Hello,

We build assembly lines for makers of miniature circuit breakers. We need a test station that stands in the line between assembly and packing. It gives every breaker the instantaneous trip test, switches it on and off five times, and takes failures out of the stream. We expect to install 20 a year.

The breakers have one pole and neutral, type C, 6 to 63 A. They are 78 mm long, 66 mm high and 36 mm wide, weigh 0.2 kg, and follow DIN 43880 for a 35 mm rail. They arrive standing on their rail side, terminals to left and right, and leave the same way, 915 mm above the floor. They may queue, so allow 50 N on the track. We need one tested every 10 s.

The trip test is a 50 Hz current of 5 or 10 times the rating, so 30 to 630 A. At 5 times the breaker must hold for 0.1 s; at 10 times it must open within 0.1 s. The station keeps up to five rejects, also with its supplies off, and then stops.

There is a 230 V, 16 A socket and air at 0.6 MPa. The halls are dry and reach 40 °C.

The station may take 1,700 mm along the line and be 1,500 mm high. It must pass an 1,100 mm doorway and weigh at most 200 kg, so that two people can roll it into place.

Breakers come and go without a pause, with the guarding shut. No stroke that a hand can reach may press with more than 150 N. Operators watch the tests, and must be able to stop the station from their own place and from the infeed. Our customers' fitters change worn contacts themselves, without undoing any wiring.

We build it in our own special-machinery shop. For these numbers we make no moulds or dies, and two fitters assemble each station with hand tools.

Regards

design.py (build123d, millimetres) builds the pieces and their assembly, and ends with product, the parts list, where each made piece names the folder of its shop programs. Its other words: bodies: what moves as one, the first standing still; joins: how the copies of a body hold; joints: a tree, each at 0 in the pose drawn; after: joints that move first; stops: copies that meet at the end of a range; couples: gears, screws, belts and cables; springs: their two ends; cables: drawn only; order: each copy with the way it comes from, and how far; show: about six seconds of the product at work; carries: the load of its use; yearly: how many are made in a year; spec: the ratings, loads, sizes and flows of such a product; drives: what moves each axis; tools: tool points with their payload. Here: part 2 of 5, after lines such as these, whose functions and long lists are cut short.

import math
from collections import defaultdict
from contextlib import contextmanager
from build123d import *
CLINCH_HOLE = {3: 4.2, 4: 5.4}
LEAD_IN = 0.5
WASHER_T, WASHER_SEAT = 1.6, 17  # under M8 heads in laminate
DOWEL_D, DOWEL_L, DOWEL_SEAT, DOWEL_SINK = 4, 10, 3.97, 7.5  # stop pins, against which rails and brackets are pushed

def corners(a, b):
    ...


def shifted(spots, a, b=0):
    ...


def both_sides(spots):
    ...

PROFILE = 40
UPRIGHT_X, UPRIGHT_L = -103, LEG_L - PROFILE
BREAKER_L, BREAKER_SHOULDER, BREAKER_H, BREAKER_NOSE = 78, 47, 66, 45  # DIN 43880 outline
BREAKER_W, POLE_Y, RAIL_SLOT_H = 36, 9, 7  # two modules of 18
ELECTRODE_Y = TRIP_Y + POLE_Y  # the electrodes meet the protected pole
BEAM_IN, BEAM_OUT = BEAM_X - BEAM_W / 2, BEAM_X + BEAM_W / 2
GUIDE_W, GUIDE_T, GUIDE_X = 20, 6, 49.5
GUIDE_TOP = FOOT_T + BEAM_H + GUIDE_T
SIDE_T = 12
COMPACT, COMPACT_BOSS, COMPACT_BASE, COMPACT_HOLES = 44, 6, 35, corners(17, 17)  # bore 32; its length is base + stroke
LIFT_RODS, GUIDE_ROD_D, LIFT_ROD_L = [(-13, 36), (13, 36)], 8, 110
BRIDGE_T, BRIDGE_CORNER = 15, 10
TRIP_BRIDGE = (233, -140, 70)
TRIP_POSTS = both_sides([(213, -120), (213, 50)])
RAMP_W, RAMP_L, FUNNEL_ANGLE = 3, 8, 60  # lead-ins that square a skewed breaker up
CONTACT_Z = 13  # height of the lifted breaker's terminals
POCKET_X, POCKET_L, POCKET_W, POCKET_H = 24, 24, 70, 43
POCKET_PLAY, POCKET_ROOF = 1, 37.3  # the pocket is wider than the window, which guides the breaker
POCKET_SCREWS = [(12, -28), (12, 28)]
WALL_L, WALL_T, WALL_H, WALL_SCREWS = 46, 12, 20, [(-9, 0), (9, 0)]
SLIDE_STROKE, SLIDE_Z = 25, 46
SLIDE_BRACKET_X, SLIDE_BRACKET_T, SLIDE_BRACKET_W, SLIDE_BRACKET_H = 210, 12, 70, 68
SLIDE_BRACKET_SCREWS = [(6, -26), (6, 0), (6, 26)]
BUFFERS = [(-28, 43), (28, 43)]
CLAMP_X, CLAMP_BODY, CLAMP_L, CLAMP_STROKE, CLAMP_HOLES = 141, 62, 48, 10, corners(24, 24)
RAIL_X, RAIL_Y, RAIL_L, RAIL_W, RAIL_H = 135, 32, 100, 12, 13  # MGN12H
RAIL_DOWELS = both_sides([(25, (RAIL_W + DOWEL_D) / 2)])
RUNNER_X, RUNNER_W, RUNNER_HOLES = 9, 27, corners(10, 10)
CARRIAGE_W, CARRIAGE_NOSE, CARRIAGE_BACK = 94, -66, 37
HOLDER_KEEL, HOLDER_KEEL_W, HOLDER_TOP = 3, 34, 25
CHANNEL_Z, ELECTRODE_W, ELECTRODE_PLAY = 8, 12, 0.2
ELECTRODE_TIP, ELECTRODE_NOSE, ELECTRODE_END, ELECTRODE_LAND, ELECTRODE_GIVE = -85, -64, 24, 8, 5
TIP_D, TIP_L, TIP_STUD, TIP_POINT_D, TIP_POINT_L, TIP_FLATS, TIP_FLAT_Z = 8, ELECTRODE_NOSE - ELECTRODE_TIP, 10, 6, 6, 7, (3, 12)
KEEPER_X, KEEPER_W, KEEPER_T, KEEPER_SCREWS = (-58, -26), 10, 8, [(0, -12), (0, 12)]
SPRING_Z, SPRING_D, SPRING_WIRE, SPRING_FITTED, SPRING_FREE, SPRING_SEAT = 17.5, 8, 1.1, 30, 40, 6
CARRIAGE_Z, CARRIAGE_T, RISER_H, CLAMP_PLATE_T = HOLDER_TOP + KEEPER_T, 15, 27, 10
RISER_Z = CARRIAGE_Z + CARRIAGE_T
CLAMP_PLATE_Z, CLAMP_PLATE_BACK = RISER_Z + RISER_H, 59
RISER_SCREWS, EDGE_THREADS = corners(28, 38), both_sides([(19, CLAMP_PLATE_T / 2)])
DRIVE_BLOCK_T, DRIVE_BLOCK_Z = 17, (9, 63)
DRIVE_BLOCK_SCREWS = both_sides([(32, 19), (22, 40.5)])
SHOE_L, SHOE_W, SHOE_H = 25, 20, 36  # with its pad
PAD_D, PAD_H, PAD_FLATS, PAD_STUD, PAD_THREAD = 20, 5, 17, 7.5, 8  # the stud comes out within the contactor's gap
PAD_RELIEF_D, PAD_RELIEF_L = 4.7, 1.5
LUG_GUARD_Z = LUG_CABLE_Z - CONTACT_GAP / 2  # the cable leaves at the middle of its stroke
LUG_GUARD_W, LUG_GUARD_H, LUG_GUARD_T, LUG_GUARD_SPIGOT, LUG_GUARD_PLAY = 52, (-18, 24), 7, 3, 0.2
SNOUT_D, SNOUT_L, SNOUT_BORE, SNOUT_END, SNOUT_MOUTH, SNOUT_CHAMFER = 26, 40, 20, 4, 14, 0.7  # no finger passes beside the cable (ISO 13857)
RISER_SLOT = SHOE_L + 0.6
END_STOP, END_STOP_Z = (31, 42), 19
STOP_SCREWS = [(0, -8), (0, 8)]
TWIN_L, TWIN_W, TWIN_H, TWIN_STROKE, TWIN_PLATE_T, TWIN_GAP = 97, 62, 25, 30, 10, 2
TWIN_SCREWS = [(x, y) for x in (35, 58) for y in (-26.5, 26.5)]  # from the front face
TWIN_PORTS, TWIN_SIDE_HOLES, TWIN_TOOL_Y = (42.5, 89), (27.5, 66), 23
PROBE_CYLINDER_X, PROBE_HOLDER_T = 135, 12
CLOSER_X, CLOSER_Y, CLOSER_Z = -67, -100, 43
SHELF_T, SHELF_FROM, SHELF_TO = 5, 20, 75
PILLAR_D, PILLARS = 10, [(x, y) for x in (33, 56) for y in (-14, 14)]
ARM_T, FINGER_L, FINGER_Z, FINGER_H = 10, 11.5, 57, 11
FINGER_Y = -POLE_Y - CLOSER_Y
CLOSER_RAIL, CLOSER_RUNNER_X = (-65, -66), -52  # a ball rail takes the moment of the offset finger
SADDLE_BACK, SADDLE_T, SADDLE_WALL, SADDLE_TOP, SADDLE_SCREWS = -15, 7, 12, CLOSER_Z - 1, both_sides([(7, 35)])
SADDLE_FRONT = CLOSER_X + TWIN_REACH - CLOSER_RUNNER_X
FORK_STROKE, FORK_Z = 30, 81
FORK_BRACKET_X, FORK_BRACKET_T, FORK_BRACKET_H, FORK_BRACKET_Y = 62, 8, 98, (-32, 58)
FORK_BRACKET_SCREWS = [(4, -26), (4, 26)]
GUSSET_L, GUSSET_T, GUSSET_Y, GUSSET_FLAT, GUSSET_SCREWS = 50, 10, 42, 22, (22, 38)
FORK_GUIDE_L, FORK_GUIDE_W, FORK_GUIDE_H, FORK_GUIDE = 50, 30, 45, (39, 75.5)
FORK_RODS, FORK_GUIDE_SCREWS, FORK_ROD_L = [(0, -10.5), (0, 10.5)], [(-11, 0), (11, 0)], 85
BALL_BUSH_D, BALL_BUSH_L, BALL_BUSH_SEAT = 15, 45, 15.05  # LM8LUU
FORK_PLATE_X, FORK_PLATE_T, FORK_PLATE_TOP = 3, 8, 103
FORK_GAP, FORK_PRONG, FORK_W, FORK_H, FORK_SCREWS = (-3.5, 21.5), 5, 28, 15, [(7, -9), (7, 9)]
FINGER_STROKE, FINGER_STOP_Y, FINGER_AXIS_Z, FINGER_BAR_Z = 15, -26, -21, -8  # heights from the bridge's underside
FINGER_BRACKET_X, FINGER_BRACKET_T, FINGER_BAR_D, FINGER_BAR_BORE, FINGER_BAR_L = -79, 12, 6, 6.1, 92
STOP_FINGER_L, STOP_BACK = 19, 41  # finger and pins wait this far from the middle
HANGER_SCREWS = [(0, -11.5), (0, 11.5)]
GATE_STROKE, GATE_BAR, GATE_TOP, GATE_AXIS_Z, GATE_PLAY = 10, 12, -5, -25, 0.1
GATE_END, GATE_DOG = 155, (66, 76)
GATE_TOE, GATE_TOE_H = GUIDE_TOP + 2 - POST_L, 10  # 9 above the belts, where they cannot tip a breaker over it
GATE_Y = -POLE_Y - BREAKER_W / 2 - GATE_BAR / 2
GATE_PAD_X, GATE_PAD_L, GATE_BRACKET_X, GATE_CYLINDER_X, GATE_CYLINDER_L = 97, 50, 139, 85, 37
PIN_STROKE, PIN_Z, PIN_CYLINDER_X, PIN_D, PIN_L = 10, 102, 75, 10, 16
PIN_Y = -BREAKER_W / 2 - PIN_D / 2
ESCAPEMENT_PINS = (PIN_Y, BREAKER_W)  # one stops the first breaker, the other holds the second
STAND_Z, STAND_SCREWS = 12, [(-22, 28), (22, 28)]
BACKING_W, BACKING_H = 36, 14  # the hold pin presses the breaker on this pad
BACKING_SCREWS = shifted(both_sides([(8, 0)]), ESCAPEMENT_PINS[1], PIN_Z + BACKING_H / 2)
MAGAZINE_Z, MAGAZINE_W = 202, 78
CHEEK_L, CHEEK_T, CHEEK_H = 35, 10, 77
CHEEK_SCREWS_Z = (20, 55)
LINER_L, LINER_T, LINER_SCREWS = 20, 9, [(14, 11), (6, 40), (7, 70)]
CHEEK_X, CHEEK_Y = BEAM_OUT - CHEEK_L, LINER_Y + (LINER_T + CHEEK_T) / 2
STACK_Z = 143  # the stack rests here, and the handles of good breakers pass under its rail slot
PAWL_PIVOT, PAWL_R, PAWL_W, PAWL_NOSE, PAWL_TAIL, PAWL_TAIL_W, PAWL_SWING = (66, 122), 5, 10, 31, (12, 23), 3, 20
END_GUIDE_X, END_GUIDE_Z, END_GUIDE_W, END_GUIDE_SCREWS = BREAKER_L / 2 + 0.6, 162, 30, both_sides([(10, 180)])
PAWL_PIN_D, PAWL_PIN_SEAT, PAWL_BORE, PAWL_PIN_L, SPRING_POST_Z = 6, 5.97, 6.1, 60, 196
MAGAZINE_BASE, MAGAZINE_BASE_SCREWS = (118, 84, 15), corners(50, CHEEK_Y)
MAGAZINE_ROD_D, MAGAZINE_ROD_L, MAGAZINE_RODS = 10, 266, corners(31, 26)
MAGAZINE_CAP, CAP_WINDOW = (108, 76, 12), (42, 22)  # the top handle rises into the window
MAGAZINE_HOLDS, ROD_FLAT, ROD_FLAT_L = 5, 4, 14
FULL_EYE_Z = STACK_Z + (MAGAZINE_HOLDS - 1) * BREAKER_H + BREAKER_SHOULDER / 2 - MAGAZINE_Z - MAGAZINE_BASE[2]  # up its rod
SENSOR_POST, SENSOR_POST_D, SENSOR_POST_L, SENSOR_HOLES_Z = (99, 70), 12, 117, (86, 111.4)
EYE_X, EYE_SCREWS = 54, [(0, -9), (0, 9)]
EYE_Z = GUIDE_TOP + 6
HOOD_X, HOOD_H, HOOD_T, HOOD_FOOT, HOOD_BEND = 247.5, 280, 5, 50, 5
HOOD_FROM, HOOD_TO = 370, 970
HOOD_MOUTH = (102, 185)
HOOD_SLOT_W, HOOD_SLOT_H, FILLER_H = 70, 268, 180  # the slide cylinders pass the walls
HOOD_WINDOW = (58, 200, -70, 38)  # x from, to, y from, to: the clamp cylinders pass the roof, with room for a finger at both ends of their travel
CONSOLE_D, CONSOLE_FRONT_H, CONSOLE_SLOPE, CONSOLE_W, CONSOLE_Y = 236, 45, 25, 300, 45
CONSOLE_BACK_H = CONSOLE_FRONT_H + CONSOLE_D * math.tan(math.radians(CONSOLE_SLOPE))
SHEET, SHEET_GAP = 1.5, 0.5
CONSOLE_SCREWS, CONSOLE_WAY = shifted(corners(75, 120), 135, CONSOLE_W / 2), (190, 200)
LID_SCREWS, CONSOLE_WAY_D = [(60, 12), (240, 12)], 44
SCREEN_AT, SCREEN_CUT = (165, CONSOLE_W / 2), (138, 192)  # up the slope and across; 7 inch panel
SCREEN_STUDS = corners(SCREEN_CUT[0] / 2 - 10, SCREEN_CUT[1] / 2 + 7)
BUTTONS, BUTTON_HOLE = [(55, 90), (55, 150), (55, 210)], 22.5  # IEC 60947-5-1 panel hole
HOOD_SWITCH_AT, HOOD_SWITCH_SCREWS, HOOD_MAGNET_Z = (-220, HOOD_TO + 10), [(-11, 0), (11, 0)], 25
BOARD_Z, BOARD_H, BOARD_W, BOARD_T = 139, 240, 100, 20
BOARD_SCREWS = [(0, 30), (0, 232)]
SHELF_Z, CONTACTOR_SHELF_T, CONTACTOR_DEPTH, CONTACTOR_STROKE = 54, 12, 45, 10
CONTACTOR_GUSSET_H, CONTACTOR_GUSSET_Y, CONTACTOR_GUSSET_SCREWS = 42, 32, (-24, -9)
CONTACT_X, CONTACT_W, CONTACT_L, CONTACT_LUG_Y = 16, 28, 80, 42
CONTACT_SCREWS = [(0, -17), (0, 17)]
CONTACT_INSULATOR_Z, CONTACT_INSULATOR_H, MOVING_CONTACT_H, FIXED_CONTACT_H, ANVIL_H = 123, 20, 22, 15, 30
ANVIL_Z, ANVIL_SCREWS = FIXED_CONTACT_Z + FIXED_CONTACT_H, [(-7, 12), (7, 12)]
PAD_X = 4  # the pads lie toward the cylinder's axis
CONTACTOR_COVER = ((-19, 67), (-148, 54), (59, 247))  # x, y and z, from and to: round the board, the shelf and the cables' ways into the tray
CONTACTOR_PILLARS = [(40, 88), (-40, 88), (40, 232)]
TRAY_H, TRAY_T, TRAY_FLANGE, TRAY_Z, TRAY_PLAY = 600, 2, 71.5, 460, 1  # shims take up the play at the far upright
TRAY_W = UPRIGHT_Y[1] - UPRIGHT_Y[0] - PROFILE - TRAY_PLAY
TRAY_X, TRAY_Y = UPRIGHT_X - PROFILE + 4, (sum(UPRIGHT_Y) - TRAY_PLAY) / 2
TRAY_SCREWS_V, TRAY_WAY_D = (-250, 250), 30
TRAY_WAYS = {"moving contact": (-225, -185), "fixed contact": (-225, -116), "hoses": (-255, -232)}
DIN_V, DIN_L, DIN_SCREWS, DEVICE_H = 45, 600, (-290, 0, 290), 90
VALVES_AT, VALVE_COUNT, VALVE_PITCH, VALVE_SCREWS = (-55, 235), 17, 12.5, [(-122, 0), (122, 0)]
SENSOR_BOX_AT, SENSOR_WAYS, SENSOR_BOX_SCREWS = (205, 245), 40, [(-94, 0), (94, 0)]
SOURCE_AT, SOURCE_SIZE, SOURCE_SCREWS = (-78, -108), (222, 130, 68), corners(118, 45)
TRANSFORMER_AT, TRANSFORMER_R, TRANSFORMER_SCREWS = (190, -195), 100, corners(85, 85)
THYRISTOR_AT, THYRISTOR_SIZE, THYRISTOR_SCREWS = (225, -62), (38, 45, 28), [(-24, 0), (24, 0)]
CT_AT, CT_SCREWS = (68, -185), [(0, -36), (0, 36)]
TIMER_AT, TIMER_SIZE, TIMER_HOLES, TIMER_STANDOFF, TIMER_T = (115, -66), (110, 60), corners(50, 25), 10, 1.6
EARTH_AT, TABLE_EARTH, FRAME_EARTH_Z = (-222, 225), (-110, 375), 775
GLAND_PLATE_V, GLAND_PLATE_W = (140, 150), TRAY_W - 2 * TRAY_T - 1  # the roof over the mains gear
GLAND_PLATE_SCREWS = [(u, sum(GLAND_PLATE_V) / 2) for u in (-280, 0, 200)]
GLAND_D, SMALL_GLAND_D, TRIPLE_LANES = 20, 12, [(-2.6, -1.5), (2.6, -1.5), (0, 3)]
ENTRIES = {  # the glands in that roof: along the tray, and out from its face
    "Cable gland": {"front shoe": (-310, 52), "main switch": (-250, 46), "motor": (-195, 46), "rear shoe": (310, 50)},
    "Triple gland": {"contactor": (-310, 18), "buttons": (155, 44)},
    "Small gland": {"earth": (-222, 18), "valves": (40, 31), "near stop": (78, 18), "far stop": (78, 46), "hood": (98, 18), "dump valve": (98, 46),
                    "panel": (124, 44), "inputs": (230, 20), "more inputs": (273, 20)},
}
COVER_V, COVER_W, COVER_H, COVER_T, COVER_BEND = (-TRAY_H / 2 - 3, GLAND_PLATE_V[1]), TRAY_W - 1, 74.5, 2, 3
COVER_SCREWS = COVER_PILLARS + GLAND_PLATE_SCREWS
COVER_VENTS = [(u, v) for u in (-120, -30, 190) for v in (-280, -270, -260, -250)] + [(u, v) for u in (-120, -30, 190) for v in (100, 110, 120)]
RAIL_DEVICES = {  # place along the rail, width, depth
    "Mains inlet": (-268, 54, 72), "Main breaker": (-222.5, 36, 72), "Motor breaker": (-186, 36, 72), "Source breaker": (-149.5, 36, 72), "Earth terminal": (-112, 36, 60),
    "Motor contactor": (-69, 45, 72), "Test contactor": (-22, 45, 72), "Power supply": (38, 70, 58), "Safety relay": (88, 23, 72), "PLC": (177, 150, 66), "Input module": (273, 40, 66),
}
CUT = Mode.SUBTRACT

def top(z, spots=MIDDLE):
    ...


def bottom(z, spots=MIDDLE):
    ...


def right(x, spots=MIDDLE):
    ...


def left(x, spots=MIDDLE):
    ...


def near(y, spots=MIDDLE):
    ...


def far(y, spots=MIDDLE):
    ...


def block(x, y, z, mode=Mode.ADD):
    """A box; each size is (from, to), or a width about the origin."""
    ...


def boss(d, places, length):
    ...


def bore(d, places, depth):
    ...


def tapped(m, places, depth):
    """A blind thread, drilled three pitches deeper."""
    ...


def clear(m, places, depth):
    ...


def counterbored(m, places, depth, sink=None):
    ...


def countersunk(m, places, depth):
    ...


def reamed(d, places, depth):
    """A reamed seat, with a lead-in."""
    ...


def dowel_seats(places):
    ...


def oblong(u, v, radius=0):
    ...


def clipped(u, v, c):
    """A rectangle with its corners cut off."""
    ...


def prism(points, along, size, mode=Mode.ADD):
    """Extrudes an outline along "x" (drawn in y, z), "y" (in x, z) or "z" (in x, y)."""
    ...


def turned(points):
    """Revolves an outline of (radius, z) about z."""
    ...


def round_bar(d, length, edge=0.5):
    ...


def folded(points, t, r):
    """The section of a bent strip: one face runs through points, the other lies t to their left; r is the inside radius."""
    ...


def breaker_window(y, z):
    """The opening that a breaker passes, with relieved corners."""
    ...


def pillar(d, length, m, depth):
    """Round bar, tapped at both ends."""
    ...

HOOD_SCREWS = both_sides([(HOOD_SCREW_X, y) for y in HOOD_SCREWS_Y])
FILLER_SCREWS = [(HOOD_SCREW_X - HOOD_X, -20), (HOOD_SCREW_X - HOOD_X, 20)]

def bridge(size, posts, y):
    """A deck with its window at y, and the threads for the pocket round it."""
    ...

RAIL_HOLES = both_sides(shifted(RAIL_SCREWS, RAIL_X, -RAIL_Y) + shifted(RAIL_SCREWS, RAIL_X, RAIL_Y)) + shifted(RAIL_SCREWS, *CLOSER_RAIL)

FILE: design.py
TRIP_DOWELS = ([at for x, y in shifted(RAIL_DOWELS, RAIL_X, RAIL_Y) for at in corners(x, y)] + shifted(RAIL_DOWELS, *CLOSER_RAIL)
               + corners(SLIDE_BRACKET_X - DOWEL_D / 2, SLIDE_BRACKET_W / 2 - 20))
PILLAR_FEET = [(CLOSER_X - x, CLOSER_Y + y) for x, y in PILLARS]


def make_trip_bridge():
    with BuildPart() as deck:
        bridge(TRIP_BRIDGE, TRIP_POSTS, -POLE_Y)
        tapped(3, top(0, RAIL_HOLES), 8)
        dowel_seats(top(0, TRIP_DOWELS))
        clear(6, top(0, both_sides(shifted(SLIDE_BRACKET_SCREWS, SLIDE_BRACKET_X))), BRIDGE_T)
        clear(4, top(0, both_sides(shifted(STOP_SCREWS, *END_STOP)) + PILLAR_FEET), BRIDGE_T)
        bore(4, top(0, shifted(HANGER_SCREWS, GATE_PAD_X, GATE_Y)), BRIDGE_T)  # M4
        countersunk(4, top(0, shifted(HANGER_SCREWS, GATE_BRACKET_X, GATE_Y)), BRIDGE_T)
    return deck.part


def make_pocket_block():
    """Takes one end of the lifted breaker; its roof holds the shoulder down."""
    depth, half = BREAKER_L / 2 + POCKET_PLAY - POCKET_X, BREAKER_W / 2 + POCKET_PLAY
    with BuildPart() as pocket:
        block((0, POCKET_L), POCKET_W, (0, POCKET_H))
        block((0, depth), 2 * half, (0, POCKET_ROOF), CUT)
        bore(7, left(0, both_sides([(half, POCKET_ROOF - 3.5)])), depth)  # corner reliefs
        bore(14, left(depth, both_sides([(POLE_Y, CONTACT_Z)])), POCKET_L)
        clear(5, top(POCKET_H, POCKET_SCREWS), POCKET_H)
    return pocket.part


def make_pocket_wall():
    with BuildPart() as wall:
        block(WALL_L, WALL_T, (0, WALL_H))
        counterbored(4, top(WALL_H, WALL_SCREWS), WALL_H)
        bore(4.5, near(-WALL_T / 2, shifted(corners(18, 5), 0, WALL_H / 2)), WALL_T)  # vents for the arc's gas
    return wall.part


# ================================================================ trip station
def make_slide_bracket():
    with BuildPart() as bracket:
        prism(clipped(SLIDE_BRACKET_W, (0, SLIDE_BRACKET_H), 2), "x", (0, SLIDE_BRACKET_T))
        bore(24, left(0, [(0, SLIDE_Z)]), SLIDE_BRACKET_T)
        bore(5, left(0, shifted(COMPACT_HOLES, 0, SLIDE_Z)), SLIDE_BRACKET_T)  # M5
        bore(4, left(0, BUFFERS), SLIDE_BRACKET_T)  # M4
        tapped(6, bottom(0, SLIDE_BRACKET_SCREWS), 17)
    return bracket.part


RUNNER_SCREWS = shifted(RUNNER_HOLES, RUNNER_X, -RAIL_Y) + shifted(RUNNER_HOLES, RUNNER_X, RAIL_Y)
CARRIAGE_SCREWS = [spot for x in KEEPER_X for spot in shifted(KEEPER_SCREWS, x)]
SHOE_ROOM = oblong(SHOE_L + 6, SHOE_W + 8, 4)


def make_electrode_holder():
    with BuildPart() as holder:
        block((CARRIAGE_NOSE, CARRIAGE_BACK), CARRIAGE_W, (RAIL_H, HOLDER_TOP))
        block((CARRIAGE_NOSE, CARRIAGE_BACK), HOLDER_KEEL_W, (HOLDER_KEEL, RAIL_H))
        block((CARRIAGE_NOSE, CARRIAGE_BACK), ELECTRODE_W + ELECTRODE_PLAY, (CHANNEL_Z, HOLDER_TOP), CUT)
        prism(SHOE_ROOM, "z", (CHANNEL_Z + ELECTRODE_LAND - 1, HOLDER_TOP), CUT)
        counterbored(3, top(HOLDER_TOP, RUNNER_SCREWS), HOLDER_TOP, 3)
        tapped(5, top(HOLDER_TOP, CARRIAGE_SCREWS), 15)
        tapped(4, right(CARRIAGE_BACK, DRIVE_BLOCK_SCREWS[::2]), 14)
    return holder.part


def make_electrode():
    """A thread for the tip, a lug that stops on the first keeper, a land for the shoe, and the spring's seat."""
    high, lug = HOLDER_TOP - CHANNEL_Z - ELECTRODE_PLAY, KEEPER_X[0] + KEEPER_W / 2
    lug_end = KEEPER_X[1] - KEEPER_W / 2 - ELECTRODE_GIVE
    with BuildPart() as electrode:
        prism([(ELECTRODE_NOSE, 0), (ELECTRODE_END, 0), (ELECTRODE_END, high), (14, high), (14, ELECTRODE_LAND), (-19, ELECTRODE_LAND), (-19, high), (lug_end, high),
               (lug_end, high + 3), (lug, high + 3), (lug, high), (ELECTRODE_NOSE, high)], "y", ELECTRODE_W)
        tapped(5, left(ELECTRODE_NOSE, [(0, CONTACT_Z - CHANNEL_Z)]), TIP_STUD + 1.5)
        bore(SPRING_D + 0.5, right(ELECTRODE_END, [(0, SPRING_Z - CHANNEL_Z)]), SPRING_SEAT)
    return electrode.part


RELIEF_D, RELIEF_L = 3.8, 2  # behind an M5 stud


def make_electrode_tip():
    """The wear part: a 7 mm spanner changes it while the slide is back."""
    r, point, root, neck = TIP_D / 2, TIP_POINT_D / 2, RELIEF_D / 2, TIP_L - TIP_POINT_L
    with BuildPart() as tip:
        turned([(0, -TIP_STUD), (root, -TIP_STUD), (2.5, 0.6 - TIP_STUD), (2.5, -RELIEF_L), (root, -RELIEF_L), (root, 0), (r, 0),  # M5, with a relief
                (r, neck - 1), (point, neck), (point, TIP_L - 0.5), (point - 0.5, TIP_L), (0, TIP_L)])
        for side in (-1, 1):
            block(TIP_D, (side * TIP_FLATS / 2, side * TIP_D), TIP_FLAT_Z, CUT)
    return tip.part


def make_electrode_spring():
    with BuildPart() as spring:  # presses with 30 N, and 42 N on the terminal; drawn as its envelope
        turned(oblong((SPRING_D / 2 - SPRING_WIRE, SPRING_D / 2), (0, SPRING_FITTED)))
    return spring.part


def make_keeper():
    with BuildPart() as keeper:
        prism(oblong(KEEPER_W, HOLDER_KEEL_W + 2, 3), "z", (0, KEEPER_T))
        clear(5, top(KEEPER_T, KEEPER_SCREWS), KEEPER_T)
    return keeper.part


def make_carriage_plate():
    with BuildPart() as plate:
        block((CARRIAGE_NOSE, CARRIAGE_BACK), CARRIAGE_W, (0, CARRIAGE_T))
        prism(SHOE_ROOM, "z", (0, CARRIAGE_T), CUT)
        counterbored(5, top(CARRIAGE_T, CARRIAGE_SCREWS), CARRIAGE_T)
        bore(5, top(CARRIAGE_T, RISER_SCREWS), CARRIAGE_T)  # M5
        tapped(4, right(CARRIAGE_BACK, shifted(DRIVE_BLOCK_SCREWS[1::2], 0, -CARRIAGE_Z)), 14)
    return plate.part


SPRING_FOOT = ELECTRODE_END - SPRING_SEAT + SPRING_FITTED


def make_drive_block():
    with BuildPart() as drive:
        block((0, DRIVE_BLOCK_T), CARRIAGE_W, DRIVE_BLOCK_Z)
        counterbored(4, right(DRIVE_BLOCK_T, DRIVE_BLOCK_SCREWS), DRIVE_BLOCK_T)
        clear(8, left(0, [(0, SLIDE_Z)]), DRIVE_BLOCK_T)
        bore(WASHER_SEAT, left(0, [(0, SLIDE_Z)]), 8.5 + WASHER_T)
        bore(SPRING_D + 0.5, left(0, [(0, SPRING_Z)]), SPRING_FOOT - CARRIAGE_BACK)
    return drive.part


def make_riser():
    """Guides the shoe; the cable leaves by the open side, which the lug guard shuts."""
    x, y, slot = CARRIAGE_BACK, CARRIAGE_W / 2, RISER_SLOT / 2
    with BuildPart() as riser:
        prism([(-x, -y), (x, -y), (x, y), (slot, y), (slot, -17, 6), (-slot, -17, 6), (-slot, y), (-x, y)], "z", (0, RISER_H))
        clear(5, top(RISER_H, RISER_SCREWS), RISER_H)
    return riser.part


def make_clamp_plate():
    with BuildPart() as plate:
        prism(clipped((-CARRIAGE_BACK - 1, CLAMP_PLATE_BACK), CARRIAGE_W, 3), "z", (0, CLAMP_PLATE_T))
        bore(24, top(CLAMP_PLATE_T), CLAMP_PLATE_T)
        bore(6, top(CLAMP_PLATE_T, CLAMP_HOLES), CLAMP_PLATE_T)  # M6
        counterbored(5, top(CLAMP_PLATE_T, RISER_SCREWS), CLAMP_PLATE_T)
        tapped(3, near(-CARRIAGE_W / 2, EDGE_THREADS) + far(CARRIAGE_W / 2, EDGE_THREADS), 6)
    return plate.part


def make_shoe():
    with BuildPart() as shoe:
        prism(oblong(SHOE_L, SHOE_W, 5), "z", (PAD_H, SHOE_H))
        tapped(8, top(SHOE_H), 12)
        tapped(6, bottom(PAD_H), PAD_THREAD)
    return shoe.part


def make_contact_pad():
    """The wear part of shoes and contactor: a 17 mm spanner changes it, and the leads stay on."""
    r, root = PAD_D / 2, PAD_RELIEF_D / 2
    with BuildPart() as pad:
        turned([(0, -PAD_STUD), (root, -PAD_STUD), (3, 0.6 - PAD_STUD), (3, -PAD_RELIEF_L), (root, -PAD_RELIEF_L), (root, 0),  # M6, with a relief
                (r, 0), (r, PAD_H - 0.5), (r - 0.5, PAD_H), (0, PAD_H)])
        for side in (-1, 1):
            block(2 * PAD_D, (side * PAD_FLATS / 2, side * PAD_D), (0, PAD_H), CUT)
    return pad.part


LUG_GUARD_SCREWS = shifted(EDGE_THREADS, 0, CLAMP_PLATE_Z - LUG_GUARD_Z)


def make_lug_guard():
    """Plugs the riser's slot and keeps fingers from the clamp's stroke; the cable flexes inside the snout, which lies along z."""
    slot = (RISER_Z + LUG_GUARD_PLAY - LUG_GUARD_Z, CLAMP_PLATE_Z - LUG_GUARD_PLAY - LUG_GUARD_Z)
    with BuildPart() as guard:
        prism(oblong(LUG_GUARD_W, LUG_GUARD_H, 3), "z", (0, LUG_GUARD_T))
        prism(clipped(RISER_SLOT - 2 * LUG_GUARD_PLAY, slot, 2), "z", (-LUG_GUARD_SPIGOT, 0))
        chamfer(guard.edges().group_by(Axis.Z)[0], LEAD_IN)
        boss(SNOUT_D, top(0), SNOUT_L)
        bore(SNOUT_BORE, bottom(-LUG_GUARD_SPIGOT), LUG_GUARD_SPIGOT + SNOUT_L - SNOUT_END)
        bore(SNOUT_MOUTH, top(SNOUT_L), SNOUT_END)
        chamfer(guard.edges(Select.LAST).filter_by(GeomType.CIRCLE), SNOUT_CHAMFER)
        clear(3, top(LUG_GUARD_T, LUG_GUARD_SCREWS), LUG_GUARD_T)
    return guard.part


def stop_post(height, screw_z):
    block(10, 24, (0, height))
    bore(6, right(5, [(0, screw_z)]), 10)  # M6
    tapped(4, bottom(0, STOP_SCREWS), 12)


def make_end_stop():
    with BuildPart() as stop:
        stop_post(END_STOP_Z + 7, END_STOP_Z)
    return stop.part


def make_closer_pillar():
    with BuildPart() as part:
        pillar(PILLAR_D, CLOSER_Z - SHELF_T, 4, 12)
    return part.part


def make_closer_shelf():
    with BuildPart() as shelf:
        prism(clipped((SHELF_FROM, SHELF_TO), TWIN_W + 4, 5), "z", (-SHELF_T, 0))
        countersunk(4, top(0, PILLARS), SHELF_T)
        bore(4, top(0, TWIN_SCREWS), SHELF_T)  # M4
    return shelf.part


TWIN_TOOL_SCREWS = both_sides([(TWIN_TOOL_Y, 0)])
FINGER_RISE = FINGER_Z + FINGER_H / 2 - CLOSER_Z - TWIN_H / 2
FINGER_SCREWS = both_sides([(4.5, 0)])
ARM_LUG_Y = CLOSER_RAIL[1] - CLOSER_Y
ARM_LUG_SCREWS = shifted(SADDLE_SCREWS, ARM_LUG_Y, -CLOSER_Z - TWIN_H / 2)


def make_closer_arm():
    low, high = FINGER_RISE - FINGER_H / 2, FINGER_RISE + FINGER_H / 2
    start, end, lug = ARM_LUG_Y - RUNNER_W / 2, ARM_LUG_Y + RUNNER_W / 2, ARM_LUG_SCREWS[0][1] - 7
    with BuildPart() as arm:
        prism([(-30, -8), (start, -8, 7), (start, lug), (end, lug), (end, low, 7), (FINGER_Y + 9, low), (FINGER_Y + 9, high), (-30, high)], "x", (0, ARM_T))
        counterbored(4, right(ARM_T, TWIN_TOOL_SCREWS + ARM_LUG_SCREWS), ARM_T)
        clear(3, right(ARM_T, shifted(FINGER_SCREWS, FINGER_Y, FINGER_RISE)), ARM_T)
    return arm.part


def make_closer_saddle():
    """Ties the arm to its runner; z = 0 is the deck."""
    with BuildPart() as saddle:
        block((SADDLE_BACK, SADDLE_FRONT), RUNNER_W, (RAIL_H, RAIL_H + SADDLE_T))
        block((SADDLE_FRONT - SADDLE_WALL, SADDLE_FRONT), RUNNER_W, (RAIL_H, SADDLE_TOP))
        clear(3, top(RAIL_H + SADDLE_T, RUNNER_HOLES), SADDLE_T)
        bore(4, right(SADDLE_FRONT, SADDLE_SCREWS), SADDLE_WALL)  # M4
    return saddle.part


def make_closer_finger():
    with BuildPart() as finger:
        block((0, FINGER_L), 18, FINGER_H)
        tapped(3, left(0, FINGER_SCREWS), 7.5)
    return finger.part


# ================================================================ on/off station
PROBES = both_sides([(POLE_Y, CONTACT_Z - TWIN_H / 2)])


def make_probe_holder():
    with BuildPart() as holder:
        block((-PROBE_HOLDER_T, 0), TWIN_W - 2, 20)
        counterbored(4, left(-PROBE_HOLDER_T, TWIN_TOOL_SCREWS), PROBE_HOLDER_T)
        bore(4, left(-PROBE_HOLDER_T, PROBES), PROBE_HOLDER_T)  # M4
    return holder.part


def make_fork_bracket():
    y0, y1 = FORK_BRACKET_Y
    with BuildPart() as bracket:
        prism([(y0, 0), (-20, 0), (-20, 24, 6), (20, 24, 6), (20, 0), (y1, 0), (y1, FORK_BRACKET_H), (y0, FORK_BRACKET_H)], "x", (0, FORK_BRACKET_T))  # the probes pass the arch
        bore(22, left(0, [(0, FORK_Z)]), FORK_BRACKET_T)  # M22 x 1.5, for the cylinder's nose
        clear(8, left(0, shifted(FORK_RODS, *FORK_GUIDE)), FORK_BRACKET_T)
        clear(4, left(0, shifted(FORK_GUIDE_SCREWS, *FORK_GUIDE)), FORK_BRACKET_T)
        countersunk(5, left(0, [(GUSSET_Y, z) for z in GUSSET_SCREWS]), FORK_BRACKET_T)
        tapped(4, bottom(0, FORK_BRACKET_SCREWS), 12)
    return bracket.part


def make_fork_gusset():
    with BuildPart() as gusset:
        prism([(0, 0), (GUSSET_L, 0), (GUSSET_L, GUSSET_FLAT), (GUSSET_FLAT, GUSSET_L), (0, GUSSET_L)], "y", GUSSET_T)
        tapped(5, bottom(0, [(x, 0) for x in GUSSET_SCREWS]), 12)
        tapped(5, left(0, [(0, z) for z in GUSSET_SCREWS]), 10)
    return gusset.part


def make_fork_guide():
    with BuildPart() as guide:
        block((-FORK_GUIDE_L, 0), FORK_GUIDE_W, FORK_GUIDE_H)
        reamed(BALL_BUSH_SEAT, left(-FORK_GUIDE_L, FORK_RODS), FORK_GUIDE_L)
        tapped(4, right(0, FORK_GUIDE_SCREWS), 10)
    return guide.part


def make_fork_rod():
    with BuildPart() as rod:
        round_bar(GUIDE_ROD_D, FORK_ROD_L)
        tapped(4, bottom(0), 10)
    return rod.part


def make_fork_plate():
    seat, end = FINGER_Z + FORK_H, FORK_GUIDE[0] + 13
    with BuildPart() as plate:
        prism([(-FORK_W / 2, seat), (24, seat, 6), (24, FINGER_Z), (end, FINGER_Z), (end, FORK_PLATE_TOP), (-FORK_W / 2, FORK_PLATE_TOP)], "x", (0, FORK_PLATE_T))
        clear(8, left(0, [(0, FORK_Z)]), FORK_PLATE_T)
        counterbored(4, left(0, shifted(FORK_RODS, *FORK_GUIDE)), FORK_PLATE_T)
        tapped(4, bottom(seat, shifted(FORK_SCREWS, -FORK_PLATE_X)), 9)
    return plate.part


def make_fork():
    with BuildPart() as fork:
        block((FORK_GAP[0] - FORK_PRONG, FORK_GAP[1] + FORK_PRONG), FORK_W, (0, FORK_H))
        block(FORK_GAP, FORK_W, (0, FORK_H - 5), CUT)
        countersunk(4, bottom(FORK_H - 5, FORK_SCREWS), 5)
    return fork.part


def make_fork_stop():
    with BuildPart() as stop:
        stop_post(FORK_Z + 7, FORK_Z)
    return stop.part


# ================================================================ stops
def make_finger_bracket():
    with BuildPart() as bracket:
        block(FINGER_BRACKET_T, 32, (FINGER_AXIS_Z - 12, 0))
        bore(10, right(FINGER_BRACKET_T / 2, [(0, FINGER_AXIS_Z)]), FINGER_BRACKET_T)  # M10 x 1
        reamed(FINGER_BAR_BORE, left(-FINGER_BRACKET_T / 2, [(0, FINGER_BAR_Z)]), FINGER_BRACKET_T)
        tapped(4, top(0, HANGER_SCREWS), 12)
    return bracket.part


def make_stop_finger():
    with BuildPart() as finger:
        block((0, STOP_FINGER_L), -2 * FINGER_STOP_Y - BREAKER_W, (-45, -2))
        tapped(5, left(0, [(0, FINGER_AXIS_Z), (0, FINGER_BAR_Z)]), 14)
    return finger.part


FINGER_BAR_THREAD = 12


def make_finger_bar():
    r, root = FINGER_BAR_D / 2, RELIEF_D / 2
    with BuildPart() as bar:
        turned([(0, -FINGER_BAR_L), (r - 0.5, -FINGER_BAR_L), (r, 0.5 - FINGER_BAR_L), (r, 0), (root, 0), (root, RELIEF_L), (2.5, RELIEF_L),
                (2.5, FINGER_BAR_THREAD - 0.6), (root, FINGER_BAR_THREAD), (0, FINGER_BAR_THREAD)])  # M5, with a relief
    return bar.part


def make_gate_bar():
    """The cylinder pushes on the leg, whose toe catches the breaker's foot."""
    low, dog, toe = GATE_TOP - GATE_BAR, GATE_DOG, GATE_TOE + GATE_TOE_H
    with BuildPart() as bar:
        prism([(dog[0], GATE_TOP), (dog[0], toe, 4), (STOP_BACK, toe), (STOP_BACK, GATE_TOE), (dog[1], GATE_TOE), (dog[1], low, 4), (GATE_END, low), (GATE_END, GATE_TOP)], "y", GATE_BAR)
        bore(4, left(dog[0], [(0, GATE_AXIS_Z)]), dog[1] - dog[0])  # M4
    return bar.part


def make_gate_pad():
    with BuildPart() as pad:
        block(GATE_PAD_L - 1, 34, (GATE_TOP - 2, 0))
        block(GATE_PAD_L, GATE_BAR + 2 * GATE_PLAY, (GATE_TOP - 2, GATE_TOP + GATE_PLAY), CUT)
        countersunk(4, bottom(GATE_TOP - 2, HANGER_SCREWS), 2 - GATE_TOP)
    return pad.part


GATE_CYLINDER_SCREWS = both_sides([(8, 0)])


def make_gate_bracket():
    floor, front = GATE_TOP - GATE_BAR - GATE_PLAY, GATE_CYLINDER_X + GATE_CYLINDER_L - GATE_BRACKET_X
    with BuildPart() as bracket:
        block((front, 4), 32, (GATE_AXIS_Z - 6, floor))
        block(8, 32, (floor, 0))
        block(8, GATE_BAR + 2 * GATE_PLAY, (floor, 0), CUT)
        tapped(4, top(0, HANGER_SCREWS), 12)
        countersunk(3, right(4, shifted(GATE_CYLINDER_SCREWS, 0, GATE_AXIS_Z)), 4 - front)
    return bracket.part


def make_stop_pin():
    with BuildPart() as pin:
        round_bar(PIN_D, PIN_L)
        tapped(5, bottom(0), 11)
    return pin.part


def make_escapement_stand():
    t = PIN_CYLINDER_X - BEAM_OUT
    with BuildPart() as stand:
        prism(clipped((ESCAPEMENT_PINS[0] - 16, ESCAPEMENT_PINS[1] + 16), (STAND_Z - 6, PIN_Z + 14), 3), "x", (0, t))
        bore(16, right(t, [(y, PIN_Z) for y in ESCAPEMENT_PINS]), t)  # M16 x 1.5
        countersunk(6, right(t, STAND_SCREWS), t)
    return stand.part


def make_backing_stand():
    with BuildPart() as stand:
        prism(clipped((STAND_SCREWS[0][0] - 12, ESCAPEMENT_PINS[1] + BACKING_W / 2), (STAND_Z, PIN_Z + BACKING_H + 2), 3), "x", (-SIDE_T, 0))
        countersunk(6, left(-SIDE_T, STAND_SCREWS), SIDE_T)
        countersunk(4, left(-SIDE_T, BACKING_SCREWS), SIDE_T)
    return stand.part


def make_backing_pad():
    """Its face lies in line with the guide strip's."""
    face, w = BEAM_OUT - GUIDE_X + GUIDE_W / 2, BACKING_W / 2
    with BuildPart() as pad:
        prism(shifted([(0, -w), (face - RAMP_W, -w), (face, RAMP_L - w), (face, w - RAMP_L), (face - RAMP_W, w), (0, w)], 0, ESCAPEMENT_PINS[1]), "z", (PIN_Z, PIN_Z + BACKING_H))
        tapped(4, left(0, BACKING_SCREWS), 10)
    return pad.part


# ================================================================ reject magazine
CHEEK_Z = MAGAZINE_Z - CHEEK_H
CHEEK_SCREWS = both_sides([(CHEEK_Y, CHEEK_Z + z) for z in CHEEK_SCREWS_Z])

def magazine_stand():
    sill = PAWL_PIVOT[1] - PAWL_R
    block((0, SIDE_T), MAGAZINE_W, (STAND_Z, MAGAZINE_Z))
    block((0, SIDE_T), PAWL_W + 0.4, (sill, STACK_Z + 2), CUT)  # the pawl's window
    bore(PAWL_W + 0.4, left(0, [(0, STACK_Z + 2)]), SIDE_T)
    bore(4.4, left(0, both_sides([(PAWL_W / 2 - 2, sill)])), SIDE_T)  # corner reliefs
    countersunk(6, right(SIDE_T, STAND_SCREWS), SIDE_T)
    countersunk(4, right(SIDE_T, CHEEK_SCREWS + END_GUIDE_SCREWS), SIDE_T)
    bore(4, right(SIDE_T, [(0, SPRING_POST_Z)]), SIDE_T)  # M4
    reamed(PAWL_PIN_SEAT, near(-MAGAZINE_W / 2, shifted([PAWL_PIVOT], -BEAM_OUT)), MAGAZINE_W)


def make_front_magazine_stand():
    with BuildPart() as stand:
        magazine_stand()
        bore(5, right(SIDE_T, [(0, EYE_Z)]), SIDE_T)  # M5, for the sensor
    return stand.part


def make_rear_magazine_stand():
    with BuildPart() as stand:
        magazine_stand()
        bore(16, right(SIDE_T, [(PIN_Y, PIN_Z)]), SIDE_T)  # M16 x 1.5
    return stand.part


def make_cheek():
    with BuildPart() as cheek:
        prism(clipped((0, CHEEK_L), (0, CHEEK_H), 2), "y", CHEEK_T)
        clear(4, near(-CHEEK_T / 2, LINER_SCREWS), CHEEK_T)
        tapped(4, right(CHEEK_L, [(0, z) for z in CHEEK_SCREWS_Z]), 10)
        tapped(4, top(CHEEK_H, [(MAGAZINE_BASE_SCREWS[-1][0] - CHEEK_X, 0)]), 12)
    return cheek.part


def make_liner():
    t = LINER_T / 2
    with BuildPart() as liner:
        prism([(RAMP_W - t, 0), (t - RAMP_W, 0), (t, RAMP_L), (t, CHEEK_H - 0.5), (-t, CHEEK_H - 0.5), (-t, RAMP_L)], "x", (0, LINER_L))
        bore(4, near(-t, LINER_SCREWS), LINER_T)  # M4
    return liner.part


def make_end_guide():
    """Keeps the lowest breaker of the stack over both pawls."""
    with BuildPart() as guide:
        prism([(END_GUIDE_X + RAMP_W, END_GUIDE_Z), (BEAM_OUT, END_GUIDE_Z), (BEAM_OUT, MAGAZINE_Z - 1), (END_GUIDE_X, MAGAZINE_Z - 1), (END_GUIDE_X, END_GUIDE_Z + RAMP_L)], "y", END_GUIDE_W)
        tapped(4, right(BEAM_OUT, END_GUIDE_SCREWS), 10)
    return guide.part


def make_pawl():
    """The nose points to -x and carries the stack; a rising breaker swings it 11 degrees by its 45 degree ramp."""
    (x, z), ledge = PAWL_TAIL, STACK_Z - PAWL_PIVOT[1]
    ramp = ledge - 3 + PAWL_R
    with BuildPart() as pawl:
        prism([(0, -PAWL_R), (ramp - PAWL_NOSE, -PAWL_R), (-PAWL_NOSE, ledge - 3), (-PAWL_NOSE, ledge), (9 - PAWL_NOSE, ledge), (-2, PAWL_R + 1, 5),
               (x - 3, z + 3), (x + 3, z + 3), (x + 3, z - 2), (4, -3)], "y", PAWL_W)
        boss(2 * PAWL_R, far(-PAWL_W / 2), PAWL_W)
        for side in (-1, 1):  # the tail is thinned for the spring's hook
            block((0, 2 * x), (side * PAWL_TAIL_W / 2, side * PAWL_W), (z - 5, z + 3), CUT)
        reamed(PAWL_BORE, near(-PAWL_W / 2), PAWL_W)
        bore(2.5, near(-PAWL_W / 2, [PAWL_TAIL]), PAWL_W)
    return pawl.part


PAWL_SPRING_D, PAWL_SPRING_WIRE = 7, 0.6
PAWL_SPRING_Z = PAWL_PIVOT[1] + PAWL_TAIL[1] + 3
PAWL_SPRING_FITTED, PAWL_SPRING_FREE = SPRING_POST_Z - 2 - PAWL_SPRING_Z, 36


def make_pawl_spring():
    with BuildPart() as spring:  # hooked into the pawl's tail and over its anchor; drawn as its envelope
        turned(oblong((PAWL_SPRING_D / 2 - PAWL_SPRING_WIRE, PAWL_SPRING_D / 2), (0, PAWL_SPRING_FITTED)))
    return spring.part


def make_magazine_base():
    length, width, t = MAGAZINE_BASE
    with BuildPart() as base:
        prism(clipped(length, width, 5), "z", (0, t))
        breaker_window(0, (0, t))
        counterbored(4, top(t, MAGAZINE_BASE_SCREWS), t)
        countersunk(5, bottom(0, MAGAZINE_RODS), t)
    return base.part


def make_magazine_rod():
    with BuildPart() as rod:
        pillar(MAGAZINE_ROD_D, MAGAZINE_ROD_L, 5, 12)
    return rod.part


def make_sensor_rod():
    """The magazine's rod that carries the sensor for a full stack."""
    with BuildPart() as rod:
        pillar(MAGAZINE_ROD_D, MAGAZINE_ROD_L, 5, 12)
        block(MAGAZINE_ROD_D, (ROD_FLAT, MAGAZINE_ROD_D), (FULL_EYE_Z - ROD_FLAT_L / 2, FULL_EYE_Z + ROD_FLAT_L / 2), CUT)  # a flat for the nut
        bore(5, far(ROD_FLAT, [(0, FULL_EYE_Z)]), MAGAZINE_ROD_D)  # M5
    return rod.part


def make_magazine_cap():
    length, width, t = MAGAZINE_CAP
    with BuildPart() as cap:
        prism(clipped(length, width, 10), "z", (0, t))
        prism(oblong(*CAP_WINDOW, 6), "z", (0, t), CUT)
        countersunk(5, top(t, MAGAZINE_RODS), t)
    return cap.part


# ================================================================ sensor mounts
def make_sensor_post():
    with BuildPart() as post:
        round_bar(SENSOR_POST_D, SENSOR_POST_L)
        tapped(6, bottom(0), 12)
        for side in (-1, 1):  # flats for the sensor
            block(SENSOR_POST_D, (side * 4, side * SENSOR_POST_D), (SENSOR_HOLES_Z[0] - 4, SENSOR_POST_L), CUT)
        clear(3, near(-4, [(0, z) for z in SENSOR_HOLES_Z]), 8)
    return post.part


def make_sensor_block():
    with BuildPart() as mount:
        block(10, 26, (0, 12))
        bore(5, right(5, [(0, EYE_Z - GUIDE_TOP)]), 10)  # M5
        countersunk(3, top(12, EYE_SCREWS), 12)
    return mount.part


# ================================================================ air contactor; x runs out from the board's face
CONTACTOR_GUSSET_HOLES = both_sides([(CONTACTOR_GUSSET_Y, SHELF_Z + z) for z in CONTACTOR_GUSSET_SCREWS])
CONTACTOR_SHELF_HOLES = both_sides([(CONTACTOR_GUSSET_Y, CONTACTOR_SHELF_T / 2)])
CONTACTOR_SHELF_SCREWS = [(30, -CONTACTOR_GUSSET_Y), (30, CONTACTOR_GUSSET_Y)]
CONTACTOR_AXIS = CONTACTOR_DEPTH / 2
BOARD_BACK_SCREWS = CONTACTOR_GUSSET_HOLES + shifted(CONTACTOR_SHELF_HOLES, 0, SHELF_Z) + shifted(ANVIL_SCREWS, 0, ANVIL_Z) + CONTACTOR_PILLARS


def make_contactor_board():
    with BuildPart() as board:
        prism(clipped(BOARD_W, (0, BOARD_H + 3), 4), "x", (-BOARD_T, 0))
        clear(8, right(0, BOARD_SCREWS), BOARD_T)
        bore(WASHER_SEAT, right(0, BOARD_SCREWS), 10 + WASHER_T)
        counterbored(5, left(-BOARD_T, BOARD_BACK_SCREWS), BOARD_T, 10)  # the heads lie deep, clear of the frame
    return board.part


def make_contactor_shelf():
    with BuildPart() as shelf:
        prism(clipped((0, CONTACTOR_DEPTH), 2 * CONTACTOR_GUSSET_Y + 34, 3), "z", (0, CONTACTOR_SHELF_T))  # fills the gap in the cover's floor
        bore(5, top(CONTACTOR_SHELF_T, shifted(COMPACT_HOLES, CONTACTOR_AXIS)), CONTACTOR_SHELF_T)  # M5
        countersunk(5, top(CONTACTOR_SHELF_T, CONTACTOR_SHELF_SCREWS), CONTACTOR_SHELF_T)
        tapped(5, left(0, CONTACTOR_SHELF_HOLES), 12)
    return shelf.part


def make_contactor_gusset():
    with BuildPart() as gusset:
        prism([(0, 0), (CONTACTOR_DEPTH, 0), (CONTACTOR_DEPTH, -8), (11, -CONTACTOR_GUSSET_H), (0, -CONTACTOR_GUSSET_H)], "y", GUSSET_T)
        tapped(5, left(0, [(0, z) for z in CONTACTOR_GUSSET_SCREWS]), 12)
        tapped(5, top(0, [(CONTACTOR_SHELF_SCREWS[0][0], 0)]), 10)
    return gusset.part


def make_contact_insulator():
    with BuildPart() as insulator:
        block(CONTACT_W, 50, (0, CONTACT_INSULATOR_H))
        bore(8, bottom(0, [(CONTACTOR_AXIS - CONTACT_X, 0)]), CONTACT_INSULATOR_H)  # M8; the rod ends 4 short of the copper
        counterbored(5, bottom(0, CONTACT_SCREWS), CONTACT_INSULATOR_H, 10)
    return insulator.part


def make_moving_contact():
    with BuildPart() as contact:
        block(CONTACT_W, (-25, CONTACT_L - 25), (0, MOVING_CONTACT_H))
        tapped(5, bottom(0, CONTACT_SCREWS), 12)
        tapped(8, bottom(0, [(0, CONTACT_LUG_Y)]), 15)
        tapped(6, top(MOVING_CONTACT_H, [(-PAD_X, 0)]), PAD_THREAD)
    return contact.part


def make_fixed_contact():
    with BuildPart() as contact:
        block(CONTACT_W, (-25, CONTACT_L - 25), (0, FIXED_CONTACT_H))
        bore(5, top(FIXED_CONTACT_H, shifted(CONTACT_SCREWS, 8)), FIXED_CONTACT_H)  # M5
        bore(8, top(FIXED_CONTACT_H, [(0, CONTACT_LUG_Y)]), FIXED_CONTACT_H)  # M8
        tapped(6, bottom(0, [(-PAD_X, 0)]), PAD_THREAD)
    return contact.part


def make_contact_anvil():
    with BuildPart() as anvil:
        prism([(0, 0), (30, 0), (30, 12), (14, ANVIL_H), (0, ANVIL_H)], "y", 50)
        tapped(5, left(0, ANVIL_SCREWS), 12)
        counterbored(5, top(ANVIL_H, shifted(CONTACT_SCREWS, CONTACT_X - 8)), ANVIL_H)
        block((0, 30), 16, (ANVIL_H - 4, ANVIL_H), CUT)  # lets the board's upper screw pass
    return anvil.part


def make_contactor_pillar():
    with BuildPart() as part:
        pillar(PILLAR_D, CONTACTOR_COVER[0][1] - COVER_T, 5, 12)
    return part.part


def make_contactor_cover():
    """A folded box that keeps fingers from the contactor's stroke; it is open toward the board and the tray."""
    (x0, x1), (y0, y1), (z0, z1) = CONTACTOR_COVER
    bend = COVER_T + COVER_BEND
    with BuildPart() as cover:
        prism(folded([(x0, y0), (x1, y0), (x1, y1), (x0, y1)], COVER_T, COVER_BEND), "z", (z0 + bend, z1 - bend))
        prism(folded([(x0, z0), (x1, z0), (x1, z1), (x0, z1)], COVER_T, COVER_BEND), "y", (y0 + bend, y1 - bend))
        block((x0 - 1, CONTACTOR_DEPTH + 3), (-BOARD_W / 2 - 2, y1), (z0 - 1, z0 + COVER_T + 1), CUT)  # passes the board and the shelf
        clear(5, right(x1, CONTACTOR_PILLARS), COVER_T)
    return cover.part


# ================================================================ hood, console and tray
HOOD_LINE = [(HOOD_X + HOOD_FOOT, HOOD_T), (HOOD_X, HOOD_T), (HOOD_X, HOOD_H), (-HOOD_X, HOOD_H), (-HOOD_X, HOOD_T), (-HOOD_X - HOOD_FOOT, HOOD_T)]
FILLER_LINE = [(HOOD_FOOT, HOOD_T), (0, HOOD_T), (0, FILLER_H)]
HOOD_HOLE = 6.5


def make_hood():
    """y = 0 lies on the electrodes."""
    x0, x1, y0, y1 = HOOD_WINDOW
    with BuildPart() as hood:
        prism(folded(HOOD_LINE, HOOD_T, HOOD_BEND), "y", (HOOD_FROM - ELECTRODE_Y, HOOD_TO - ELECTRODE_Y))  # round corners
        prism(oblong(HOOD_SLOT_W, (-10, HOOD_SLOT_H), 5), "x", 4 * HOOD_X, CUT)
        for across in ((x0, x1), (-x1, -x0)):
            prism(oblong(across, (y0, y1), 5), "z", (HOOD_H - HOOD_T, HOOD_H), CUT)
        bore(HOOD_HOLE, top(HOOD_T, shifted(HOOD_SCREWS, 0, -ELECTRODE_Y)), HOOD_T)
    return hood.part


def hood_end():
    x, z, (mouth_x, mouth_z) = HOOD_X - HOOD_T, HOOD_H - HOOD_T, HOOD_MOUTH
    half = [(mouth_x, mouth_z, 3), (mouth_x, 0), (x, 0), (x, z, HOOD_BEND + 1)]
    prism(half + [(-p[0], *p[1:]) for p in half[::-1]], "z", (0, HOOD_T))


def make_near_hood_end():
    with BuildPart() as end:
        hood_end()
    return end.part


def make_far_hood_end():
    with BuildPart() as end:
        hood_end()
        bore(5.5, top(HOOD_T, shifted(HOOD_SWITCH_SCREWS, HOOD_SWITCH_AT[0], HOOD_MAGNET_Z)), HOOD_T)
    return end.part


def make_hood_filler():
    with BuildPart() as filler:  # shuts the wall's slot under the slide cylinder
        prism(folded(FILLER_LINE, HOOD_T, HOOD_BEND), "y", HOOD_SLOT_W - 2)
        bore(HOOD_HOLE, top(HOOD_T, FILLER_SCREWS), HOOD_T)
    return filler.part


LID_LINE = [(CONSOLE_D, 1), (CONSOLE_D, CONSOLE_BACK_H), (0, CONSOLE_FRONT_H), (0, 1)]
SLOPE = Pos(0, 0, CONSOLE_FRONT_H) * Rot(0, -CONSOLE_SLOPE, 0)
UPSTAND_H, UPSTAND_Y = 20, (2 * SHEET, CONSOLE_W - 2 * SHEET)


def console_wall():
    """The front and back ends of an end wall's sloping top edge, as it stands under the lid."""
    drop = (SHEET + SHEET_GAP) / math.cos(math.radians(CONSOLE_SLOPE))
    edge = lambda x: (x, CONSOLE_FRONT_H + x * math.tan(math.radians(CONSOLE_SLOPE)) - drop)
    return [edge(3 * SHEET), edge(CONSOLE_D - 3 * SHEET)]


def make_console_base():
    front, back = console_wall()
    with BuildPart() as base:
        prism(folded([(0, back[1]), (0, 0), (CONSOLE_W, 0), (CONSOLE_W, back[1])], SHEET, SHEET), "x", (front[0], back[0]))
        prism([front, back, (front[0], back[1])], "y", (0, CONSOLE_W), CUT)
        prism(folded([(SHEET, UPSTAND_H), (SHEET, 0), (CONSOLE_D - SHEET, 0), (CONSOLE_D - SHEET, UPSTAND_H)], SHEET, SHEET), "y", UPSTAND_Y)
        clear(5, top(SHEET, CONSOLE_SCREWS), SHEET)
        bore(CONSOLE_WAY_D, top(SHEET, [CONSOLE_WAY]), SHEET)
        bore(CLINCH_HOLE[4], left(SHEET, LID_SCREWS) + right(CONSOLE_D - SHEET, LID_SCREWS), SHEET)
    return base.part


def make_console_lid():
    with BuildPart() as lid:
        prism(folded(LID_LINE, SHEET, SHEET), "y", (0, CONSOLE_W))
        with Locations(SLOPE * Pos(*SCREEN_AT)):
            Box(*SCREEN_CUT, 4 * SHEET, mode=CUT)
        clear(4, [SLOPE * at for at in top(0, shifted(SCREEN_STUDS, *SCREEN_AT))], 2 * SHEET)
        bore(BUTTON_HOLE, [SLOPE * at for at in top(0, BUTTONS)], 2 * SHEET)
        bore(5.5, left(0, LID_SCREWS) + right(CONSOLE_D, LID_SCREWS), SHEET)
    return lid.part


TRAY_LINE = [(-TRAY_W / 2, TRAY_FLANGE), (-TRAY_W / 2, -TRAY_T), (TRAY_W / 2, -TRAY_T), (TRAY_W / 2, TRAY_FLANGE)]
TRAY_HOLES = [(v, UPRIGHT_X - PROFILE / 2 - TRAY_X) for v in TRAY_SCREWS_V]
TRAY_M4 = ([(u, DIN_V) for u in DIN_SCREWS] + shifted(VALVE_SCREWS, *VALVES_AT) + shifted(SOURCE_SCREWS, *SOURCE_AT) + shifted(SENSOR_BOX_SCREWS, *SENSOR_BOX_AT)
           + shifted(THYRISTOR_SCREWS, *THYRISTOR_AT) + shifted(CT_SCREWS, *CT_AT))


def make_control_tray():
    with BuildPart() as tray:
        prism(folded(TRAY_LINE, TRAY_T, TRAY_T), "y", TRAY_H)
        bore(TRAY_WAY_D, top(0, TRAY_WAYS.values()), TRAY_T)
        clear(8, left(-TRAY_W / 2, TRAY_HOLES) + right(TRAY_W / 2, TRAY_HOLES), TRAY_T)
        clear(6, top(0, shifted(TRANSFORMER_SCREWS, *TRANSFORMER_AT)), TRAY_T)
        clear(4, top(0, COVER_SCREWS + [EARTH_AT]), TRAY_T)
        bore(CLINCH_HOLE[4], top(0, TRAY_M4), TRAY_T)
        bore(CLINCH_HOLE[3], top(0, shifted(TIMER_HOLES, *TIMER_AT)), TRAY_T)
    return tray.part


def make_gland_plate():
    """Shuts the top of the mains gear's room; every cable enters by a gland."""
    half, depth, c = GLAND_PLATE_W / 2, COVER_H - COVER_T, TRAY_T
    with BuildPart() as plate:
        prism([(c - half, 0), (half - c, 0), (half, c), (half, depth), (-half, depth), (-half, c)], "y", GLAND_PLATE_V)
        for piece, glands in ENTRIES.items():
            bore(SMALL_GLAND_D if piece == "Small gland" else GLAND_D, far(GLAND_PLATE_V[1], glands.values()), GLAND_PLATE_V[1] - GLAND_PLATE_V[0])  # M12 and M20 x 1.5
        tapped(4, bottom(0, GLAND_PLATE_SCREWS) + top(depth, GLAND_PLATE_SCREWS), 12)
    return plate.part


COVER_LINE = [(COVER_V[1], COVER_H), (COVER_V[0], COVER_H), (COVER_V[0], -TRAY_T)]


def make_control_cover():
    """Shuts in the mains wiring with the tray and the gland plate; its x runs up the tray, and its y against the tray's x."""
    face = (COVER_H - COVER_T, COVER_H)
    edge = lambda device, side: -RAIL_DEVICES[device][0] - side * (RAIL_DEVICES[device][1] / 2 - 1)
    with BuildPart() as cover:
        prism(folded(COVER_LINE, COVER_T, COVER_BEND), "y", COVER_W)
        prism(oblong((DIN_V - 22, DIN_V + 22), (edge("Source breaker", 1), edge("Mains inlet", -1)), 2), "z", face, CUT)  # plug and handles stay in reach
        for u, v in COVER_VENTS:
            prism(oblong((v - 2, v + 2), (-u - 35, -u + 35), 1.5), "z", face, CUT)
        clear(4, top(COVER_H, [(v, -u) for u, v in COVER_SCREWS]), COVER_T)
    return cover.part


def make_cover_pillar():
    with BuildPart() as part:
        pillar(PILLAR_D, COVER_H - COVER_T, 4, 12)
    return part.part


def make_timing_board():
    with BuildPart() as board:
        block(*TIMER_SIZE, (0, TIMER_T))
        bore(3.2, top(TIMER_T, TIMER_HOLES), TIMER_T)
    return board.part


# ================================================================ standard parts
CAP_HEAD, KEY_SIZE, NUT_FLATS = {3: 5.5, 4: 7, 5: 8.5, 6: 10, 8: 13}, {3: 2.5, 4: 3, 5: 4, 6: 5, 8: 6}, {4: 7, 5: 8, 6: 10, 8: 13, 22: 26}


def hexagon(flats, z, mode=Mode.ADD):
    r = flats / math.sqrt(3)
    prism([(r * math.cos(k * math.pi / 3), r * math.sin(k * math.pi / 3)) for k in range(6)], "z", z, mode)


def shank(m, length):
    return [(0, -length), (m / 2 - 0.4, -length), (m / 2, 0.4 - length)]


def make_cap_screw(m, length):
    r = CAP_HEAD[m] / 2
    with BuildPart() as screw:
        turned(shank(m, length) + [(m / 2, 0), (r, 0), (r, 0.9 * m), (r - 0.1 * m, m), (0, m)])
        hexagon(KEY_SIZE[m], (0.45 * m, m), CUT)
    return screw.part


def make_hex_screw(m, length):
    with BuildPart() as screw:
        turned(shank(m, length) + [(m / 2, 0), (0, 0)])
        hexagon(NUT_FLATS[m], (0, 2 * m / 3))
    return screw.part


def make_flat_screw(m, length):
    with BuildPart() as screw:
        turned(shank(m, length) + [(m / 2, -0.62 * m), (1.12 * m, 0), (0, 0)])
        hexagon(0.8 * KEY_SIZE[m], (-0.44 * m, 0), CUT)
    return screw.part


def make_button_screw(m, length):
    r = {3: 2.85, 4: 3.8, 5: 4.75, 6: 5.25, 8: 7}[m]
    with BuildPart() as screw:
        turned(shank(m, length) + [(m / 2, 0), (r, 0), (r, 0.1 * m), (0.75 * r, 0.42 * m, 0.6 * m), (0.45 * r, 0.55 * m), (0, 0.55 * m)])
        hexagon(0.6 * m, (0.22 * m, 0.55 * m), CUT)
    return screw.part


def make_set_screw(m, length):
    with BuildPart() as screw:
        turned(shank(m, length) + [(m / 2, 0), (0, 0)])
        hexagon(m / 2, (-0.45 * m, 0), CUT)
    return screw.part
